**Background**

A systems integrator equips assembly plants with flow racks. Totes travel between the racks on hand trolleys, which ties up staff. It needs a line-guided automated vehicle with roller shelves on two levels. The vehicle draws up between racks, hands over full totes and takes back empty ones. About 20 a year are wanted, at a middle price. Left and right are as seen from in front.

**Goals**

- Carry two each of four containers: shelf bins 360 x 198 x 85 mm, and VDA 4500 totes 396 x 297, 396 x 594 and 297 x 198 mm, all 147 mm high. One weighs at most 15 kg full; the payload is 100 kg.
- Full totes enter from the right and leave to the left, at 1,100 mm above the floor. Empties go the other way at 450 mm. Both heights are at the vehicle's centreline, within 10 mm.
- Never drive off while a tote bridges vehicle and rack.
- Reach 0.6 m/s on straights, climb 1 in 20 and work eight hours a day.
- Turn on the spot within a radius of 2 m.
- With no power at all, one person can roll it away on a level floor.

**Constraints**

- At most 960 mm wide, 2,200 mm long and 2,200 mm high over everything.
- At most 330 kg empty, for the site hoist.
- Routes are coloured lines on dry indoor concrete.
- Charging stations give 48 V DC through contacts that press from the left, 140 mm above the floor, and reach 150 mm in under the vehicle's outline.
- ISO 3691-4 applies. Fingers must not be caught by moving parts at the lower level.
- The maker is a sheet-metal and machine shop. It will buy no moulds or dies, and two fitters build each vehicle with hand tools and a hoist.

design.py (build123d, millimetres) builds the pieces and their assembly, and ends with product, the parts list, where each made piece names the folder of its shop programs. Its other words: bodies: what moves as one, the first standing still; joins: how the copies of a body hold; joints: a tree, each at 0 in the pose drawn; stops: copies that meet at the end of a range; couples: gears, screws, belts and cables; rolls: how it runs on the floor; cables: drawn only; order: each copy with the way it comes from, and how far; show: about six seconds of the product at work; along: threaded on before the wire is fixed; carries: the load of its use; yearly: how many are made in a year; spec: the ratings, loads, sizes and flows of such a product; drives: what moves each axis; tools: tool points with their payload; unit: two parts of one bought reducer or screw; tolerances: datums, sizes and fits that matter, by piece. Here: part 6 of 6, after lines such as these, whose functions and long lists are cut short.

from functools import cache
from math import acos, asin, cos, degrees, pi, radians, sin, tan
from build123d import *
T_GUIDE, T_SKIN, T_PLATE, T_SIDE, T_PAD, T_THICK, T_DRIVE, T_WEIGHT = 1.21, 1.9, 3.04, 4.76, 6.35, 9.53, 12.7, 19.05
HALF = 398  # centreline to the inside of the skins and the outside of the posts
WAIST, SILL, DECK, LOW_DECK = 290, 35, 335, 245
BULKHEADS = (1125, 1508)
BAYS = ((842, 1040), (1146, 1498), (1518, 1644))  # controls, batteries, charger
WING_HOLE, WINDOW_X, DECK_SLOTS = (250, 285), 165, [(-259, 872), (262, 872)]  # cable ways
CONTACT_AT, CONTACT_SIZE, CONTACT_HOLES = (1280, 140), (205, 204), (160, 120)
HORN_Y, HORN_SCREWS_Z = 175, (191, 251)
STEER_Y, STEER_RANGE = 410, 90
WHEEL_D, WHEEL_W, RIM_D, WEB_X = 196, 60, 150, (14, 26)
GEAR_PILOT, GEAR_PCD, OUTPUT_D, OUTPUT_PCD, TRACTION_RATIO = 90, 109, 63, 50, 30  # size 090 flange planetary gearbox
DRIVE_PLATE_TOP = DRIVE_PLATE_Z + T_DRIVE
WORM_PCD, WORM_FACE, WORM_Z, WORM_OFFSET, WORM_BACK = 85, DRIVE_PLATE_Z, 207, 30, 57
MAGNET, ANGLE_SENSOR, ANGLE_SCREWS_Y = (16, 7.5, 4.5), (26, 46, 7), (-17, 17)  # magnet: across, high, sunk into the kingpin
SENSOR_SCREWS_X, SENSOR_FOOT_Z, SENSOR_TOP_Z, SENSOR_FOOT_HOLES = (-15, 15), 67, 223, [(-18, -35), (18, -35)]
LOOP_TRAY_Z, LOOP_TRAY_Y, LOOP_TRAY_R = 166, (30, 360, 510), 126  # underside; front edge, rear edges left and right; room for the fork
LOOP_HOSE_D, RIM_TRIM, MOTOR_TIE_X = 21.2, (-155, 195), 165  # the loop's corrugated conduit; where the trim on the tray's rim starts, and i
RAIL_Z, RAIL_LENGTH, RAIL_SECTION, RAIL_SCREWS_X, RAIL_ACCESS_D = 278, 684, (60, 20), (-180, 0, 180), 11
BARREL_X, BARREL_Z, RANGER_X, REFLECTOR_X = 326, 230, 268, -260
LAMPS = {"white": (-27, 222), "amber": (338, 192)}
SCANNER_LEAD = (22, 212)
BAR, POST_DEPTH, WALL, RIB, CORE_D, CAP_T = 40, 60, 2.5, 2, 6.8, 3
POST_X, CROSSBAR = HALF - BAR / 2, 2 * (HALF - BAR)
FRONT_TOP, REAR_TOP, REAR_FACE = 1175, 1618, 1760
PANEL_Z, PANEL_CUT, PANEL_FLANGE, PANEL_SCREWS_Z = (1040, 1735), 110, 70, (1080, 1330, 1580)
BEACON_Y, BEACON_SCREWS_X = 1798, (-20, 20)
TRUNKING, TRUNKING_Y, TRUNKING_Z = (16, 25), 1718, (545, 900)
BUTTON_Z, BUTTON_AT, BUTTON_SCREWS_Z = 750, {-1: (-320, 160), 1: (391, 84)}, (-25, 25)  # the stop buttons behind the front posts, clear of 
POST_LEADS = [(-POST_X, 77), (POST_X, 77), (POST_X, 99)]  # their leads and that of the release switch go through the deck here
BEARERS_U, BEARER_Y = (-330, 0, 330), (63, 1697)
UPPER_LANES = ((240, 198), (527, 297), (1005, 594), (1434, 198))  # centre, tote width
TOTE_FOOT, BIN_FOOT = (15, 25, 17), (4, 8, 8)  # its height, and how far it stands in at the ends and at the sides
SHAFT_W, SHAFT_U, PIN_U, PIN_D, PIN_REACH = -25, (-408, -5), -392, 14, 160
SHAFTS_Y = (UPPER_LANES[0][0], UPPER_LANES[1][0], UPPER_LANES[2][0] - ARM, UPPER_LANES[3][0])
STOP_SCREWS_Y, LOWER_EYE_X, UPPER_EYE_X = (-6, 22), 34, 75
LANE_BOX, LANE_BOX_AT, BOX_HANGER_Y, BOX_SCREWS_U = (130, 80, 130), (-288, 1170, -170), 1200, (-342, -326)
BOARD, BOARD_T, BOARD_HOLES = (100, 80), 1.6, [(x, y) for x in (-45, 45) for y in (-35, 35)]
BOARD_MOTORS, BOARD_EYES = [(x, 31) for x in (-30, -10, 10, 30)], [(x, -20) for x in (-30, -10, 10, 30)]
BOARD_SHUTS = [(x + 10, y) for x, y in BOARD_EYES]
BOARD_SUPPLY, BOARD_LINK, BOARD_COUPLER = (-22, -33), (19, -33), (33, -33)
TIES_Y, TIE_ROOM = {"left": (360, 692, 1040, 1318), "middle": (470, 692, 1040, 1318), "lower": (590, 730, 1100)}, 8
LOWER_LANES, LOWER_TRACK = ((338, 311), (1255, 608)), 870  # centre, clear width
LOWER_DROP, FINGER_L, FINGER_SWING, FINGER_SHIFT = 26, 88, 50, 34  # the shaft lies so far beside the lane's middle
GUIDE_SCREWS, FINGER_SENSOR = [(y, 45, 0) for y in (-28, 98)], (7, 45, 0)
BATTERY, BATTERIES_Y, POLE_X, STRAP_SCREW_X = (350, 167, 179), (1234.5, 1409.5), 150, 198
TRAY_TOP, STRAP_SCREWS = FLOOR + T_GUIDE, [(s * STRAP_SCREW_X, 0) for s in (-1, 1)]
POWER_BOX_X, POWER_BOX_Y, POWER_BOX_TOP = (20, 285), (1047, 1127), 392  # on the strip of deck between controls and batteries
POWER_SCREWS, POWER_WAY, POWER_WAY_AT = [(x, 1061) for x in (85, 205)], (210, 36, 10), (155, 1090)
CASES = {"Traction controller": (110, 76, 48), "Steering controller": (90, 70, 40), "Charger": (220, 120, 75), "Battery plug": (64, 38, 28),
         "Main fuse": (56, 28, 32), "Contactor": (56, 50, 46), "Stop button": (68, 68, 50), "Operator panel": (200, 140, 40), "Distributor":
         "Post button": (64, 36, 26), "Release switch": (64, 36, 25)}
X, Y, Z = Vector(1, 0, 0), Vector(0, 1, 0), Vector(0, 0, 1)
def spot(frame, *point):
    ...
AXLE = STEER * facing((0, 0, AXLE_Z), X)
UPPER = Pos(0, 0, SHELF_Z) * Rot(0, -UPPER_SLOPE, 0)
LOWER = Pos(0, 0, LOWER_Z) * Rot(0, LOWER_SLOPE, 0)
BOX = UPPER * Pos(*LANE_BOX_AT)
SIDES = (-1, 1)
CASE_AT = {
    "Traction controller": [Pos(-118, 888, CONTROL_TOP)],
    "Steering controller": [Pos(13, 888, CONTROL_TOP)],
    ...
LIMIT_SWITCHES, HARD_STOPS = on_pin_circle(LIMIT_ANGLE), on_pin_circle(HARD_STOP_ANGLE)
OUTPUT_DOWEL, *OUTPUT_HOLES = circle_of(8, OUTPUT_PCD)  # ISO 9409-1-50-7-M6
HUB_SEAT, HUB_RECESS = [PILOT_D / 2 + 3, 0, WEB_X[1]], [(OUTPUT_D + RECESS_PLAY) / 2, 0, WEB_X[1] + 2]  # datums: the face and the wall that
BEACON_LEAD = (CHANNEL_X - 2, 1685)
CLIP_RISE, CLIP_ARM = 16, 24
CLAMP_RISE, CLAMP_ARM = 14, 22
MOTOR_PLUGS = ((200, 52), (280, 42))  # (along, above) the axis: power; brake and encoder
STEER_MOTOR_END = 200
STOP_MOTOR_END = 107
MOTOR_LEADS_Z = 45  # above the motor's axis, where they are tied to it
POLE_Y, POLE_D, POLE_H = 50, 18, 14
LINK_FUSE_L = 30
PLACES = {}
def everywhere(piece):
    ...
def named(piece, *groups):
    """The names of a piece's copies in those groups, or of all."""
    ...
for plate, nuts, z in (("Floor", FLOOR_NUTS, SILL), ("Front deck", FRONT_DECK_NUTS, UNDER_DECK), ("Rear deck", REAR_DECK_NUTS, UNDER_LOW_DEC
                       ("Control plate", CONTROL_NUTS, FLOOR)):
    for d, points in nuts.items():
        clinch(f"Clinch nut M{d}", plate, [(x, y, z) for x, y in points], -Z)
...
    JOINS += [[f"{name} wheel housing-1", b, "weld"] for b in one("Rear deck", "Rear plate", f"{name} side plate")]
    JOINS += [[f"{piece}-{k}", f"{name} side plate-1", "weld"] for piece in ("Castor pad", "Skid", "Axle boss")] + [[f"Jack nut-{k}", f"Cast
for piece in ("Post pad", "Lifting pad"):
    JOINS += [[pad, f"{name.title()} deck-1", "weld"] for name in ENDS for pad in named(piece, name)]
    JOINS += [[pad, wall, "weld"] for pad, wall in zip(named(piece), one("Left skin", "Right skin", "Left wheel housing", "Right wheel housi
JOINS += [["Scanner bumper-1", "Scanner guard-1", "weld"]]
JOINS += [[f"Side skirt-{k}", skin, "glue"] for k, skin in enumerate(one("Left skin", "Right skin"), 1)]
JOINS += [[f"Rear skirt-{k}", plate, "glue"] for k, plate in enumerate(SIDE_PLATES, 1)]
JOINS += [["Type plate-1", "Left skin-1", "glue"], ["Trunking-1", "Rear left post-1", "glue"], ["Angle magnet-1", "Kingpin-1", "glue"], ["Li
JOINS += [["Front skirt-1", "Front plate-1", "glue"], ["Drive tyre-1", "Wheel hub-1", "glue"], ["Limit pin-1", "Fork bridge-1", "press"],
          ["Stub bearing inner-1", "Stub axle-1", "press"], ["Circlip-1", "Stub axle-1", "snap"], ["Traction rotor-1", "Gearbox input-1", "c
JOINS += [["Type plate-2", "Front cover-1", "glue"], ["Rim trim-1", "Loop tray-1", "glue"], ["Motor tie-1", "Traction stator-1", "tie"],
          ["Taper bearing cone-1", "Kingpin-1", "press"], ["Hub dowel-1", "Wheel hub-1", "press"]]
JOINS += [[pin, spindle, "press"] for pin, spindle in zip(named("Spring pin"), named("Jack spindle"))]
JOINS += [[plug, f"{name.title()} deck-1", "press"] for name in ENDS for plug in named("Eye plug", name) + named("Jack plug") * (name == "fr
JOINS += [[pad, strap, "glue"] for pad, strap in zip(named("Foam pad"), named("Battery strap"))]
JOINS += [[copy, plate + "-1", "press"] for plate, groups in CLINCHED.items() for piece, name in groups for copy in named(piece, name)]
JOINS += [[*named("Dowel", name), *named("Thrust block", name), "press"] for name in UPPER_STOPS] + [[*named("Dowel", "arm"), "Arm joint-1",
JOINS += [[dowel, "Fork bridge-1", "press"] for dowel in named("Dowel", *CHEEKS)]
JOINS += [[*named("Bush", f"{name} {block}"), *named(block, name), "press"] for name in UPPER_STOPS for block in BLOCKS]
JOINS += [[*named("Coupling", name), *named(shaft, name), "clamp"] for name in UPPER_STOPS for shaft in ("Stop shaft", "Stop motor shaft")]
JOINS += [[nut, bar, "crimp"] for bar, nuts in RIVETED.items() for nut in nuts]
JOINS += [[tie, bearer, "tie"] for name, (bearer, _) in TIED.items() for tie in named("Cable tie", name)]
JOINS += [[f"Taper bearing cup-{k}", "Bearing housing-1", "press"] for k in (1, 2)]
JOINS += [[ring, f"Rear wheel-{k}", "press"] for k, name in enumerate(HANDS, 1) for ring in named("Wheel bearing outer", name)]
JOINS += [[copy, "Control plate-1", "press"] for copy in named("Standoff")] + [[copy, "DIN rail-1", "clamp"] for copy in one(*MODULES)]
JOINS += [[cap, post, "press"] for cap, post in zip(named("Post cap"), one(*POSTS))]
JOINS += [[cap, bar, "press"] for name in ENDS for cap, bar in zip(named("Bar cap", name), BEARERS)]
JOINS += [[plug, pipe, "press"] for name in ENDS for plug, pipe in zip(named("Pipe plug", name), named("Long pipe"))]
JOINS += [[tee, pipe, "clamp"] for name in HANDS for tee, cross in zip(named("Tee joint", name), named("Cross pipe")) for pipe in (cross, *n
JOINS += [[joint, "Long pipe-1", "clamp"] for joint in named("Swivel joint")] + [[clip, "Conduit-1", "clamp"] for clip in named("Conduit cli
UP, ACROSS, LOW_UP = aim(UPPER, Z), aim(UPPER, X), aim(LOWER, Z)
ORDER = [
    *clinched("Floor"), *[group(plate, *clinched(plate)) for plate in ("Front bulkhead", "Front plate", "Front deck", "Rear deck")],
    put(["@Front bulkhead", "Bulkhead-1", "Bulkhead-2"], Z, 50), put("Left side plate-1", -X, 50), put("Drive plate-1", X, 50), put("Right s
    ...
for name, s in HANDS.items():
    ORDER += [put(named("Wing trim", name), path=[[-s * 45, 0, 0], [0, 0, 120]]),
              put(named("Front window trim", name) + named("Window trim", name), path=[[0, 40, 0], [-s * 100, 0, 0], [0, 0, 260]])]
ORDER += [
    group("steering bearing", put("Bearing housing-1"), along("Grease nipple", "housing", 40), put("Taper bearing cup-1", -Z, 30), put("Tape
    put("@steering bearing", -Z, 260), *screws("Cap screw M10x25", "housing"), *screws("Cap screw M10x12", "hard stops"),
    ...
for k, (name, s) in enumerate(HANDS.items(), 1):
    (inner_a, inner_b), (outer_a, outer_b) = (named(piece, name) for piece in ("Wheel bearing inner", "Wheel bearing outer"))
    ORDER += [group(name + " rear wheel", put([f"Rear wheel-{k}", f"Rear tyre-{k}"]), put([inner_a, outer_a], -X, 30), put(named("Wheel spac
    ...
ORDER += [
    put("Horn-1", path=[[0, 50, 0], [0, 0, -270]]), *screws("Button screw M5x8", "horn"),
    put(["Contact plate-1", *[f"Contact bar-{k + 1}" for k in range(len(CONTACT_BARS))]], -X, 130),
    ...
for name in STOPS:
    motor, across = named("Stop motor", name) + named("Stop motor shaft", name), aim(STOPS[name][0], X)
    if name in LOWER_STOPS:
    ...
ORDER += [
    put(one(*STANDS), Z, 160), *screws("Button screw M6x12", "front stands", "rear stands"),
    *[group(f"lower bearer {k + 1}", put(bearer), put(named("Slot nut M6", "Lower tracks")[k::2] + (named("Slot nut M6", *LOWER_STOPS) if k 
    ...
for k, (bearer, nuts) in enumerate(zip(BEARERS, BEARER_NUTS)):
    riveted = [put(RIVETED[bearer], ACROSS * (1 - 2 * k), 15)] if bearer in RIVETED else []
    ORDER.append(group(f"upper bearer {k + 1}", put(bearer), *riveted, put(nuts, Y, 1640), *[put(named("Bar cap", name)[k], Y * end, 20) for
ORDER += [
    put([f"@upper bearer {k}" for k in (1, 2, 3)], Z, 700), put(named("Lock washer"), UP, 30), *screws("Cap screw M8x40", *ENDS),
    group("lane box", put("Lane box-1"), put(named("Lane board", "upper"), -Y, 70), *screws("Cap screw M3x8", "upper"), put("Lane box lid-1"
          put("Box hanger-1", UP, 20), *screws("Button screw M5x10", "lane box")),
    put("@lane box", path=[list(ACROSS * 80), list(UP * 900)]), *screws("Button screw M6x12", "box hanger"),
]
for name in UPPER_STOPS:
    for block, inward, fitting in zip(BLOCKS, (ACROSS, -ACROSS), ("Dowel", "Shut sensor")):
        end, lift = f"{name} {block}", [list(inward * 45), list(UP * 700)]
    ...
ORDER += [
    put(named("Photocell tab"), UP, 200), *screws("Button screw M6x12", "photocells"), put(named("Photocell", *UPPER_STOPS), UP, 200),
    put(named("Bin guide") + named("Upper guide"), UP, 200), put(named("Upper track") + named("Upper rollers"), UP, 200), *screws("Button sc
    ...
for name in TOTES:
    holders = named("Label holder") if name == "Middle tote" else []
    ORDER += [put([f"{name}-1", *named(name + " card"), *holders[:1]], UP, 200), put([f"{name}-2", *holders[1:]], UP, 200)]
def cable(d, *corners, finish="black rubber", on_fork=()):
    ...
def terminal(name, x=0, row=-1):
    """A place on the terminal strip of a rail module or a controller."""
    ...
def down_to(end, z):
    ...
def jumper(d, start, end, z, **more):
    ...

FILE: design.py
def from_nose(d, start, side, offset, end):
    """Over the tension screw and through a clip on the drive plate, so far off its middle, then through the front bulkhead and down onto a terminal."""
    clip, x, z = spot(CLIPS[side + " nose"], CLIP_ARM, 0, CLIP_RISE) + Vector(offset[0], 0, offset[1]), HANDS[side] * 228 + offset[0], 218 + offset[1]
    return cable(d, *start, clip + Vector(0, -85, 20), clip + Vector(0, -58, 20), clip - Y * 22, clip + Y * 70, (x, 740, z), (x, 880, z), *down_to(end, z))


def from_button(k, hole):
    """Out of the foot of a post's stop button, and across to above its hole in the deck."""
    return [*[spot(CASE_AT["Post button"][k], -down, 0, 16) for down in (32, 90)], (*hole, BUTTON_Z - 170)]


def stud(name, end, x=0, out=22, k=0):
    """The upper (1) or lower (-1) terminal of a unit in the power box."""
    return spot(CASE_AT[name][k], end * CASES[name][0] / 2, -x, out)


def from_top(start, rise, end, z):
    """From an upper terminal in the power box, down in front of its unit and through the deck."""
    x, front, way = start.X, POWER_BOX_Y[0] + 13, POWER_WAY_AT[1] - 4
    return [start, start + Z * rise, (x, front, start.Z + rise), (x, front, LOW_DECK + 58), (x, way, LOW_DECK + 15), (x, way, z), *down_to(end, z)]


# The slack loop is 725 long between its clamps, and so bends no tighter than R 70 up to the hard stops: over 7.5 diameters of the motor's lead.
LOOP_Y, LOOP_LEG = 50, 110  # how far forward it runs, and how far straight from the fork's clamp
LOOP_ENDS = [spot(CLIPS[name], CLAMP_ARM, 0, CLAMP_RISE) for name in ("fork", "chassis")]


def slack_loop(d, on_fork, x, z, onward):
    """From the fork through its clamp, at (x, z) in the conduit, and in a loop over the tray to the clamp on the side plate."""
    first, second = (end + Vector(s * x, 0, z) for end, s in zip(LOOP_ENDS, (1, -1)))
    r, lying = (second.X - first.X) / 2, LOOP_TRAY_Z + T_SKIN + LOOP_HOSE_D / 2 + z + 0.1
    lead = cable(d, second - Y * 20, *[second + Vector(p) for p in onward[:1]], *onward[1:], on_fork=[*on_fork[:-1], first + Y * on_fork[-1], first - Y * LOOP_LEG])
    bow = [["chassis", [round(v, 2) for v in p], list(way)] for p, way in (((first.X + r, LOOP_Y + x, lying), X), ((second.X, LOOP_Y + x + r, lying), Y))]
    on_the_fork = sum(body == "fork" for body, _, _ in lead["through"])
    lead["through"][on_the_fork:on_the_fork] = bow
    return lead


def fork_lead(d, on_fork, x, z, end):
    """Through the slack loop and on to the control bay."""
    return slack_loop(d, on_fork, x, z, [Y * 180, (225 - x, 740, 190 + z), (225 - x, 860, 190 + z), *down_to(end, 190 + z)])


def along_motor(y):
    """Under the tie and beneath the tray, until the lead is well inside the tray's rim."""
    return [spot(AXLE, y, MOTOR_LEADS_Z, x) for x in (MOTOR_TIE_X + 10, LOOP_TRAY_R - 14)]


def loom(d, start, over, a, b, *top):
    """Up from a terminal, through the deck, the duct and the conduit, at (a, b) in the bundle."""
    way = [Vector(p) + Vector(a, -b, b) for p in ((LOOM_X, 860, over), (LOOM_X, 860, LOOM_Z), (LOOM_X, 1610, LOOM_Z), CONDUIT_AT + Z * 470, CONDUIT_AT + Z * 905)]
    return cable(d, start, (start.X, start.Y, over + b), *way, *top)


def into_box(plug, entry, w):
    """Down through the top of the lane box to a plug of its board."""
    return [spot(BOX, plug[0], entry, w - LANE_BOX_AT[2]), spot(BOX, plug[0], entry, plug[1]), spot(BOARDS["upper"], *plug, BOARD_T)]


RED, POLE_Z = "red rubber", TRAY_TOP + BATTERY[2] + POLE_H / 2
POLES_Y = (BATTERIES_Y[0] + POLE_Y, BATTERIES_Y[1] - POLE_Y)
LINE_PLUG, TAG_PLUG = (spot(SENSOR_MOUNTS[name], x, -25, SENSOR_FOOT_Z + 12) for name, x in (("line sensor", 68), ("tag reader", 43)))
DISTRIBUTOR = CASE_AT["Distributor"][0].position
BELOW, ABOVE = (DISTRIBUTOR + Z * (s * CASES["Distributor"][1] / 2) for s in SIDES)
LOOM_X, LOOM_Z, CONDUIT_AT = DECK_SLOTS[0][0], LOW_DECK + BAR / 2, CONDUIT.position
UNDER = BAR / 2 + TIE_ROOM / 2  # from the middle of a bearer to the leads that are tied under it
TIED_W = BAR - UNDER

# Supply rails
#   Battery, 24 V 80 Ah: 100 A fuse in the link, plug, isolator and 63 A main fuse, in 10 mm2.
#   The contact plate, live only at the 48 V station, charges it at 20 A through the charger and the fuse terminals.
#   Drive, 24 V, 27 A rated and 60 A peak: from the main fuse through two contactors in series to the traction controller, and looped on to the steering controller.
#   Lane motors, 24 V 6 A, and brake, 24 V 2 A: from the fuse terminals, each through two contacts of the safety relay.
#   Logic, 24 V 4 A, never switched by the safety relay: from the fuse terminals through the converter to PLC, safety relay, radio, sensors, lamps, the logic of
#   both lane boards (in their bus leads) and that of both controllers, which so keep their positions, and precharge their DC links before the contactors close.
# Safety circuit, two channels throughout
#   The scanner's protective field: the safety relay takes STO from both controllers and opens the brake's lead. Its warning field slows the vehicle first.
#   Four stop buttons, on the front posts and the rear panel: the same, and the relay also drops both contactors and the lane motors' supply.
#   It reads both mirror contacts back, and doesn't reset if one has welded.
#   The release switch, on two pulse-tested inputs, is hold-to-run: while both channels agree the relay keeps STO on the traction controller and lifts the
#   brake through its own two contacts, which it monitors and nothing bridges. A stop button overrides it. The steering stays live, so that the vehicle can be
#   pushed and steered clear. With no power at all the castors are jacked down instead.
# Loads and inputs
#   Traction motor (21 A, 55 A peak) and encoder: traction controller. Brake (0.5 A): safety relay. Line sensor: PLC. These four run in the slack loop's conduit.
#   Steering motor (4.5 A, 10 A peak), its encoder, the absolute angle sensor over the kingpin and both limit switches: steering controller.
#   Stop motors (0.6 A, 2 A peak, started one at a time), their encoders, shut and finger sensors: the lane board in the hanging box (upper) or
#   the control bay (lower), on RS-485 from the PLC. Optical coupler: the upper board's second bus socket.
#   Barrel sensors, distance sensor, lamps, horn and tag reader: PLC.
#   Loom of supply, data and safety cables to the distributor on the panel: rear stop buttons, operator panel, beacon, gap sensors, and motor supply and bus of
#   the upper lane board. The antenna's lead runs in it from the radio. A lead of several cores is drawn as one cable to one terminal
# The PLC shuts a stop only while the gap sensors see no tote across a lane's end, and drives off only when, besides, all six stops' sensors are on.
# The lower fingers are homed on their sensors, which read the finger itself, and never run against a stop.
# It keeps to 0.3 m/s in tight curves, where a braking then runs the totes 55 mm up their lanes, well short of tipping off.
CABLES = [
    cable(7, (-POLE_X, POLES_Y[0] + LINK_FUSE_L, POLE_Z), (-POLE_X, POLES_Y[1] - POLE_D / 2, POLE_Z)),
    *[cable(7, (POLE_X + POLE_D / 2, y, POLE_Z), (x, y, POLE_Z), (x, BAYS[1][0], POLE_Z - 14), *down_to(stud("Battery plug", -1, at), POLE_Z - 14), finish=finish)
      for x, y, at, finish in ((190, POLES_Y[0], -9, RED), (206, POLES_Y[1], 9, "black rubber"))],
    jumper(7, stud("Battery plug", 1, -9), stud("Isolator", 1), 378, finish=RED),
    jumper(7, stud("Isolator", -1), stud("Main fuse", -1), 258, finish=RED),
    jumper(7, stud("Main fuse", 1, -6), stud("Contactor", 1, k=1), 374, finish=RED),
    jumper(7, stud("Contactor", -1, k=1), stud("Contactor", -1), 258, finish=RED),
    cable(7, *from_top(stud("Contactor", 1), 28, terminal("Traction controller", 41), 180), finish=RED),
    cable(7, *from_top(stud("Battery plug", 1, 9), 30, terminal("Fuse terminals", 22), 180)),
    cable(7, *from_top(stud("Main fuse", 1, 7), 25, terminal("Fuse terminals", 22, 1), 192), finish=RED),
    *[cable(4, stud("Contactor", -1, 14, 36, k), stud("Contactor", -1, 14, 36, k) - Z * 75, *down_to(terminal("Safety relay", x, 1), 200)) for k, x in enumerate((-20, -12))],
    jumper(7, terminal("Fuse terminals", 8), terminal("Traction controller", -21), 145),
    jumper(7, terminal("Traction controller", 28), terminal("Steering controller", -34), 135),
    jumper(5, terminal("Fuse terminals", 12, 1), terminal("Converter", 0, 1), 178),
    jumper(7, terminal("Fuse terminals", 0, 1), terminal("Safety relay", -28, 1), 205),
    jumper(5, terminal("Converter", -14), terminal("Safety relay", -28), 185),
    jumper(4, terminal("Converter", -5), terminal("Traction controller", -10), 172),
    jumper(4, terminal("Converter", 4), terminal("Steering controller", 3), 172),
    jumper(5, terminal("Converter", 13), terminal("PLC", -52), 195),
    jumper(4, terminal("Safety relay", 20), terminal("Traction controller", -2), 182),
    jumper(4, terminal("Safety relay", 12, 1), terminal("Steering controller", -3), 210),
    jumper(5, terminal("Safety relay", 28, 1), terminal("PLC", -52, 1), 185),
    jumper(5, terminal("PLC", 40, 1), terminal("Radio", 0, 1), 172),
    jumper(5, terminal("PLC", -44), terminal("Steering controller", 33), 150),
    jumper(5, terminal("Steering controller", -26), terminal("Traction controller", 14), 150),
    jumper(5, terminal("Safety relay", 28), spot(BOARDS["lower"], *BOARD_SUPPLY, BOARD_T), 188),
    jumper(5, terminal("PLC", 52), spot(BOARDS["lower"], *BOARD_LINK, BOARD_T), 150),
    cable(9, spot(CONTACT, 0, 0, -18), (-232, *CONTACT_AT), (-232, BULKHEADS[1] + 50, 165), *down_to(terminal("Charger", -80), 165)),
    cable(9, *down_to(terminal("Charger", -40), 195)[::-1], (-212, BULKHEADS[1] + 40, 195), (-212, 1050, 195), *down_to(terminal("Fuse terminals", -12, 1), 195)),

    slack_loop(LOOP_HOSE_D, [10], 0, 0, [Y * 12]) | {"finish": BLACK},  # highly flexible corrugated conduit, PA12, size 17, for R 70
    fork_lead(9, [*[spot(AXLE, 0, MOTOR_PLUGS[0][1], MOTOR_PLUGS[0][0] - out) for out in (0, 6)], *along_motor(0), 45], 0, -3.5, terminal("Traction controller", -43)),
    fork_lead(6, [*[spot(AXLE, -17, MOTOR_LEADS_Z, x) for x in (MOTOR_PLUGS[1][0] - 4, MOTOR_PLUGS[0][0] - 4)], *along_motor(-9), 36], 3.5, 3.5,
              terminal("Traction controller", -32)),
    fork_lead(4, [spot(AXLE, 17, 34, 252), *[spot(AXLE, 17, 48, x) for x in (252, MOTOR_PLUGS[0][0] - 4)], *along_motor(8), 53], -6, 0.5, terminal("Safety relay", 12)),
    fork_lead(5, [LINE_PLUG, LINE_PLUG + Z * 60, (100, STEER_Y - 55, 150), (100, STEER_Y + 42, 190), 87], -2.5, 5, terminal("PLC", 44)),
    *[cable(d, (x, STEER_Y + STEER_MOTOR_END, WORM_Z), (x, 865, WORM_Z), *down_to(terminal("Steering controller", at), WORM_Z))
      for d, x, at in ((7, -215, -18), (5, -199, -10))],
    *[from_nose(4, [(x, STEER_Y + y, DRIVE_PLATE_TOP + 32), (x, STEER_Y + y, 316), (s * 225, STEER_Y - 30, 316)], name, (-6 * s, 6),
                terminal("Steering controller", 13 + 3 * s)) for (name, s), (x, y) in zip(HANDS.items(), LIMIT_SWITCHES)],
    from_nose(4, [*[spot(ANGLE_SEAT, x, 0, 2.5) for x in (ANGLE_SENSOR[0] / 2, 160)], (235, STEER_Y - 60, 300)], "right", (-1, 9.5), terminal("Steering controller", 23)),
    *[from_nose(5, [*start, (x, y, 296), (x, through, 296), (HANDS[side] * 252, through, 296)], side, offset, end)
      for start, (x, y), through, side, offset, end in zip(
          (from_button(0, POST_LEADS[0]), [spot(CASE_AT["Release switch"][0], -32, 0, 17)], from_button(1, POST_LEADS[2])),
          POST_LEADS, (250, 250, 270), ("left", "right", "right"), ((-1, 4), (8, -4), (5, 8)),
          (terminal("Safety relay", -4), terminal("Safety relay", 4, 1), terminal("Safety relay", -4, 1)))],
    cable(5, TAG_PLUG, TAG_PLUG + Z * 50, (112, 770, 175), (112, 900, 175), *down_to(terminal("PLC", 36), 175)),
    from_nose(7, [(SCANNER_LEAD[0], -43, SCANNER_LEAD[1]), (SCANNER_LEAD[0], 70, SCANNER_LEAD[1]), (200, 240, WING_HOLE[1])], "right", (-6, -4), terminal("Safety relay", 4)),
    from_nose(4, [(LAMPS["white"][0], 22, LAMPS["white"][1]), (LAMPS["white"][0], 80, LAMPS["white"][1]), (-246, 240, WING_HOLE[1])], "left", (6, -4), terminal("PLC", -20)),
    from_nose(5, [(RANGER_X, -RAIL_SECTION[1], BARREL_Z), (RANGER_X, 60, BARREL_Z), (236, 180, WING_HOLE[1])], "right", (0, 3), terminal("PLC", 12)),
    *[from_nose(5, [(s * BARREL_X, -T_PLATE, BARREL_Z), (s * BARREL_X, 22, BARREL_Z), (s * 352, 58, BARREL_Z), (s * 352, 240, WING_HOLE[1]), (s * 254, 240, WING_HOLE[1])],
                name, (3 * s, -6), terminal("PLC", -4 + 24 * s)) for name, s in HANDS.items()],
    from_nose(4, [(LAMPS["amber"][0], 22, LAMPS["amber"][1]), (LAMPS["amber"][0], 34, LAMPS["amber"][1]), (362, 60, 200), (362, 260, WING_HOLE[1]), (263, 260, WING_HOLE[1])],
              "right", (7, 2), terminal("PLC", 28)),
    from_nose(4, [(38 - HALF, HORN_Y, sum(HORN_SCREWS_Z) / 2), (-335, HORN_Y, sum(HORN_SCREWS_Z) / 2), (-335, 260, WING_HOLE[1]), (-263, 260, WING_HOLE[1])], "left", (-7, 2),
              terminal("PLC", -36)),

    *[loom(d, start, over, a, b, BELOW + Vector(x, 27, -100), BELOW + Vector(x, 27, 0))
      for d, start, over, a, b, x in ((7, terminal("Safety relay", -20), 210, -4, -2, -48), (6, terminal("PLC", -8), 190, 3.5, -4, -32),
                                      (5, terminal("Safety relay", -12), 200, 4, 3, -16))],
    loom(3, terminal("Radio"), 200, -2, 5, (-300, 1650, 930), (-300, 1650, 1110), spot(ANTENNA, 0, -30, -55), spot(ANTENNA, 0, -30, -12)),
    *[cable(5, ABOVE + Vector(x, y, 0), ABOVE + Vector(x, y, rise), *down_to(where.position + Vector(0, y, -CASES[name][1] / 2), ABOVE.Z + rise))
      for name, where, x, y, rise in (("Stop button", CASE_AT["Stop button"][0], -10, 25, 100), ("Operator panel", CASE_AT["Operator panel"][0], 20, 20, 70),
                                      ("Stop button", CASE_AT["Stop button"][1], 45, 30, 45))],
    cable(5, BELOW + Vector(5, 25, 0), BELOW + Vector(5, 25, -95), (BEACON_LEAD[0], 1746, BELOW.Z - 95), (BEACON_LEAD[0], 1746, BEACON_LEAD[1]),
          (BEACON_LEAD[0], BEACON_Y, BEACON_LEAD[1]), (0, BEACON_Y, BEACON_LEAD[1]), (0, BEACON_Y, PANEL_Z[1] + 7)),
    *[cable(d, BELOW + Vector(x, 25, 0), BELOW + Vector(x, 25, -95), spot(UPPER, x - 270, 1700, 37), spot(UPPER, x - 300, 1600, TIED_W - 2), spot(UPPER, u, 1540, TIED_W),
            spot(UPPER, u, 1260, TIED_W), spot(BOX, plug[0], 70, -95), spot(BOX, plug[0], -4, -95), spot(BOX, plug[0], -4, plug[1]), spot(BOARDS["upper"], *plug, BOARD_T))
      for d, x, u, plug in ((7, 42, -318, BOARD_SUPPLY), (4, 25, -336, BOARD_LINK))],
    cable(4, spot(COUPLER, 0, -40, 0), spot(COUPLER, 0, -40, -60), spot(UPPER, -322, 185, TIED_W), spot(UPPER, -322, 1075, TIED_W),
          spot(BOX, 50, -4, -30 - LANE_BOX_AT[2]), spot(BOX, 50, -4, -5), spot(BOX, BOARD_COUPLER[0], -4, BOARD_COUPLER[1]), spot(BOARDS["upper"], *BOARD_COUPLER, BOARD_T)),
]
GAP_TAILS, BEHIND, IN_SLOT, IN_TRUNKING = [spot(sensor, 0, 0, -22) for sensor in everywhere("Gap sensor")], 1796, REAR_FACE - 7, TRUNKING[0] / 2 - CROSSBAR / 2
for tail, way in zip(GAP_TAILS, (  # the lower ones' leads climb in the trunking and in the right post's rear slot
        [(GAP_TAILS[0].X, BEHIND, 1175), (DISTRIBUTOR.X - 60, BEHIND, 1175)], [(DISTRIBUTOR.X + 60, BEHIND, GAP_TAILS[1].Z)],
        [(IN_TRUNKING, 1780, 490), (IN_TRUNKING, TRUNKING_Y, 490), (IN_TRUNKING, TRUNKING_Y, 925), BELOW + Vector(-52, 10, -110), BELOW + Vector(-52, 10, 0)],
        [(POST_X, 1785, 500), (POST_X, IN_SLOT, 540), (POST_X, IN_SLOT, 980), (POST_X, BEHIND, 1030), (330, BEHIND, 1128), (DISTRIBUTOR.X + 60, BEHIND, 1128)])):
    CABLES.append(cable(4, tail, (tail.X, BEHIND, tail.Z), *way))
for k, name in enumerate(UPPER_STOPS):  # the motors' and shut sensors' leads run under the middle bearer
    motor, u, box_y = PLACES["Stop motor"][name][0], 8 * k - 12, LANE_BOX_AT[1]
    CABLES.append(cable(5, *[spot(motor, 17.5, STOP_MOTOR_END + out, 0) for out in (0, 30)], spot(UPPER, u, SHAFTS_Y[k] + STOP_MOTOR_END + 30, TIED_W),
                        spot(UPPER, u, box_y - 4, TIED_W), *into_box(BOARD_MOTORS[k], -4, 5 - 8 * k)))
    eye_u, u, y = BEARERS_U[0] + UPPER_EYE_X, 5 * k - 342, UPPER_LANES[k][0]
    toward = 1 if y < box_y else -1
    CABLES.append(cable(3, *[spot(PLACES["Shut sensor"][name][0], 0, 0, out) for out in (24, 40)], spot(UPPER, 18, SHAFTS_Y[k] + 32 * toward, -45),
                        spot(UPPER, 8 * k - 8, SHAFTS_Y[k] + 60 * toward, TIED_W), spot(UPPER, 8 * k - 8, box_y - 11, TIED_W), *into_box(BOARD_SHUTS[k], -11, 1 - 8 * k)))
    CABLES.append(cable(4, spot(PLACES["Photocell"][name][0], 0, 0, -22), spot(UPPER, eye_u, y, TIED_W), spot(UPPER, eye_u, y + 55 * toward, TIED_W),
                        spot(UPPER, u, y + 100 * toward, TIED_W), spot(UPPER, u, box_y - 18, TIED_W), *into_box(BOARD_EYES[k], -18, -30)))
for k, name in enumerate(LOWER_STOPS):  # these run under the right bearer, and in a service loop through the deck beside the control cover
    y, toward, (slot_x, slot_y) = LOWER_LANES[k][0] + FINGER_SHIFT, 1 - 2 * k, DECK_SLOTS[1]
    motor, eye, shut = (PLACES[piece][name][0] for piece in ("Stop motor", "Photocell", "Finger sensor"))
    motor_way = [*[spot(motor, 17.5, STOP_MOTOR_END + out, 0) for out in (0, 35)], spot(LOWER, 358, y + 175, -26) if k == 0 else spot(LOWER, 362, y + 142, -52),
                 spot(LOWER, 325, y + 210 if k == 0 else y - 60, -UNDER)]
    eye_way = [spot(eye, 0, 0, -22), spot(eye, 0, 0, -T_SIDE - BAR / 2 - UNDER), spot(LOWER, 315, y - FINGER_SHIFT + 70 * toward, -UNDER)]
    shut_way = [*[spot(shut, 0, 0, out) for out in (30, 82)], spot(LOWER, 293, y - FINGER_SENSOR[0], -UNDER), spot(LOWER, 308, y + 90 * toward, -UNDER)]
    for d, way, u, plug, off, top in ((5, motor_way, 325, BOARD_MOTORS[k], 5, 425), (4, eye_way, 315, BOARD_EYES[k], 14, 405), (3, shut_way, 308, BOARD_SHUTS[k], 23, 385)):
        end, down_y, leave_y = spot(BOARDS["lower"], *plug, BOARD_T), slot_y - off * toward, slot_y - (off + 45) * toward
        loop = [spot(LOWER, u, leave_y - 40 * toward, -UNDER), spot(LOWER, 286, leave_y, -UNDER), (286, leave_y, top - 20 * (1 - k)), (slot_x, down_y, top - 20 * (1 - k))]
        CABLES.append(cable(d, *way, *loop, (slot_x, down_y, 200), (end.X, end.Y, 120), end))

product = {
    "name": "Roller-shelf AGV",
    "yearly": 20,
    "pieces": PIECES,
    "bodies": BODIES,
    "joins": JOINS,
    "joints": JOINTS,
    "stops": HOMES,
    "couples": [{"follows": "steering drive", "drive": "steering", "between": ["Small pulley-1", "Steering pulley-1"], "belt": "Belt-1"},
                {"follows": "traction rotor", "drive": "traction", "ratio": TRACTION_RATIO, "between": ["Gearbox input-1", "Gearbox output-1"], "unit": True}],
    "rolls": {"along": [0, -1, 0], "wheels": WHEELS, "driven_by": "traction"},
    "drives": DRIVES,
    "tools": [{"on": "Middle bearer-1", "at": list(spot(UPPER, 0, sum(BEARER_Y) / 2, ROLLER_TOP)), "payload_kg": 100}],
    "carries": [{"on": named("Upper rollers"), "newtons": 1000}],
    "tolerances": {"Wheel hub": {"general": "ISO 2768-mK", "datums": [HUB_SEAT, HUB_RECESS],
                                 "features": [{"at": HUB_RECESS, "size": [-0.02, 0.02], "position": 0.02},
                                              {"at": [*OUTPUT_DOWEL, sum(WEB_X) / 2], "size": "H7", "position": 0.02}]}},
    "cables": CABLES,
    "order": ORDER,
    "show": [{"move": {"steering": 45}, "seconds": 0.8}, {"move": {"steering": -45}, "seconds": 1.5}, {"move": {"steering": 0}, "seconds": 0.8},
             {"move": {"traction": 540}, "seconds": 1.6},
             {"move": {name: stop[5] for name, stop in STOPS.items()}, "seconds": 0.8},
             {"move": {f"lane {k + 1}": 170 for k in range(len(TOTES))}, "seconds": 1}],
    "spec": {"grams": 250000 + 8800,
             "volts": 24, "run_hours": 8,
             "loads": [{"on": pin, "newtons": 400, "way": list(-ACROSS), "at": list(spot(where, 0, 0, ROLLER_TOP + TOTE_FOOT[0] + 4 - SHAFT_W))}  # a full tote rolls in at 0.35 m/s
                       for pin, where in zip(named("Stop pin"), everywhere("Stop pin"))]},
}
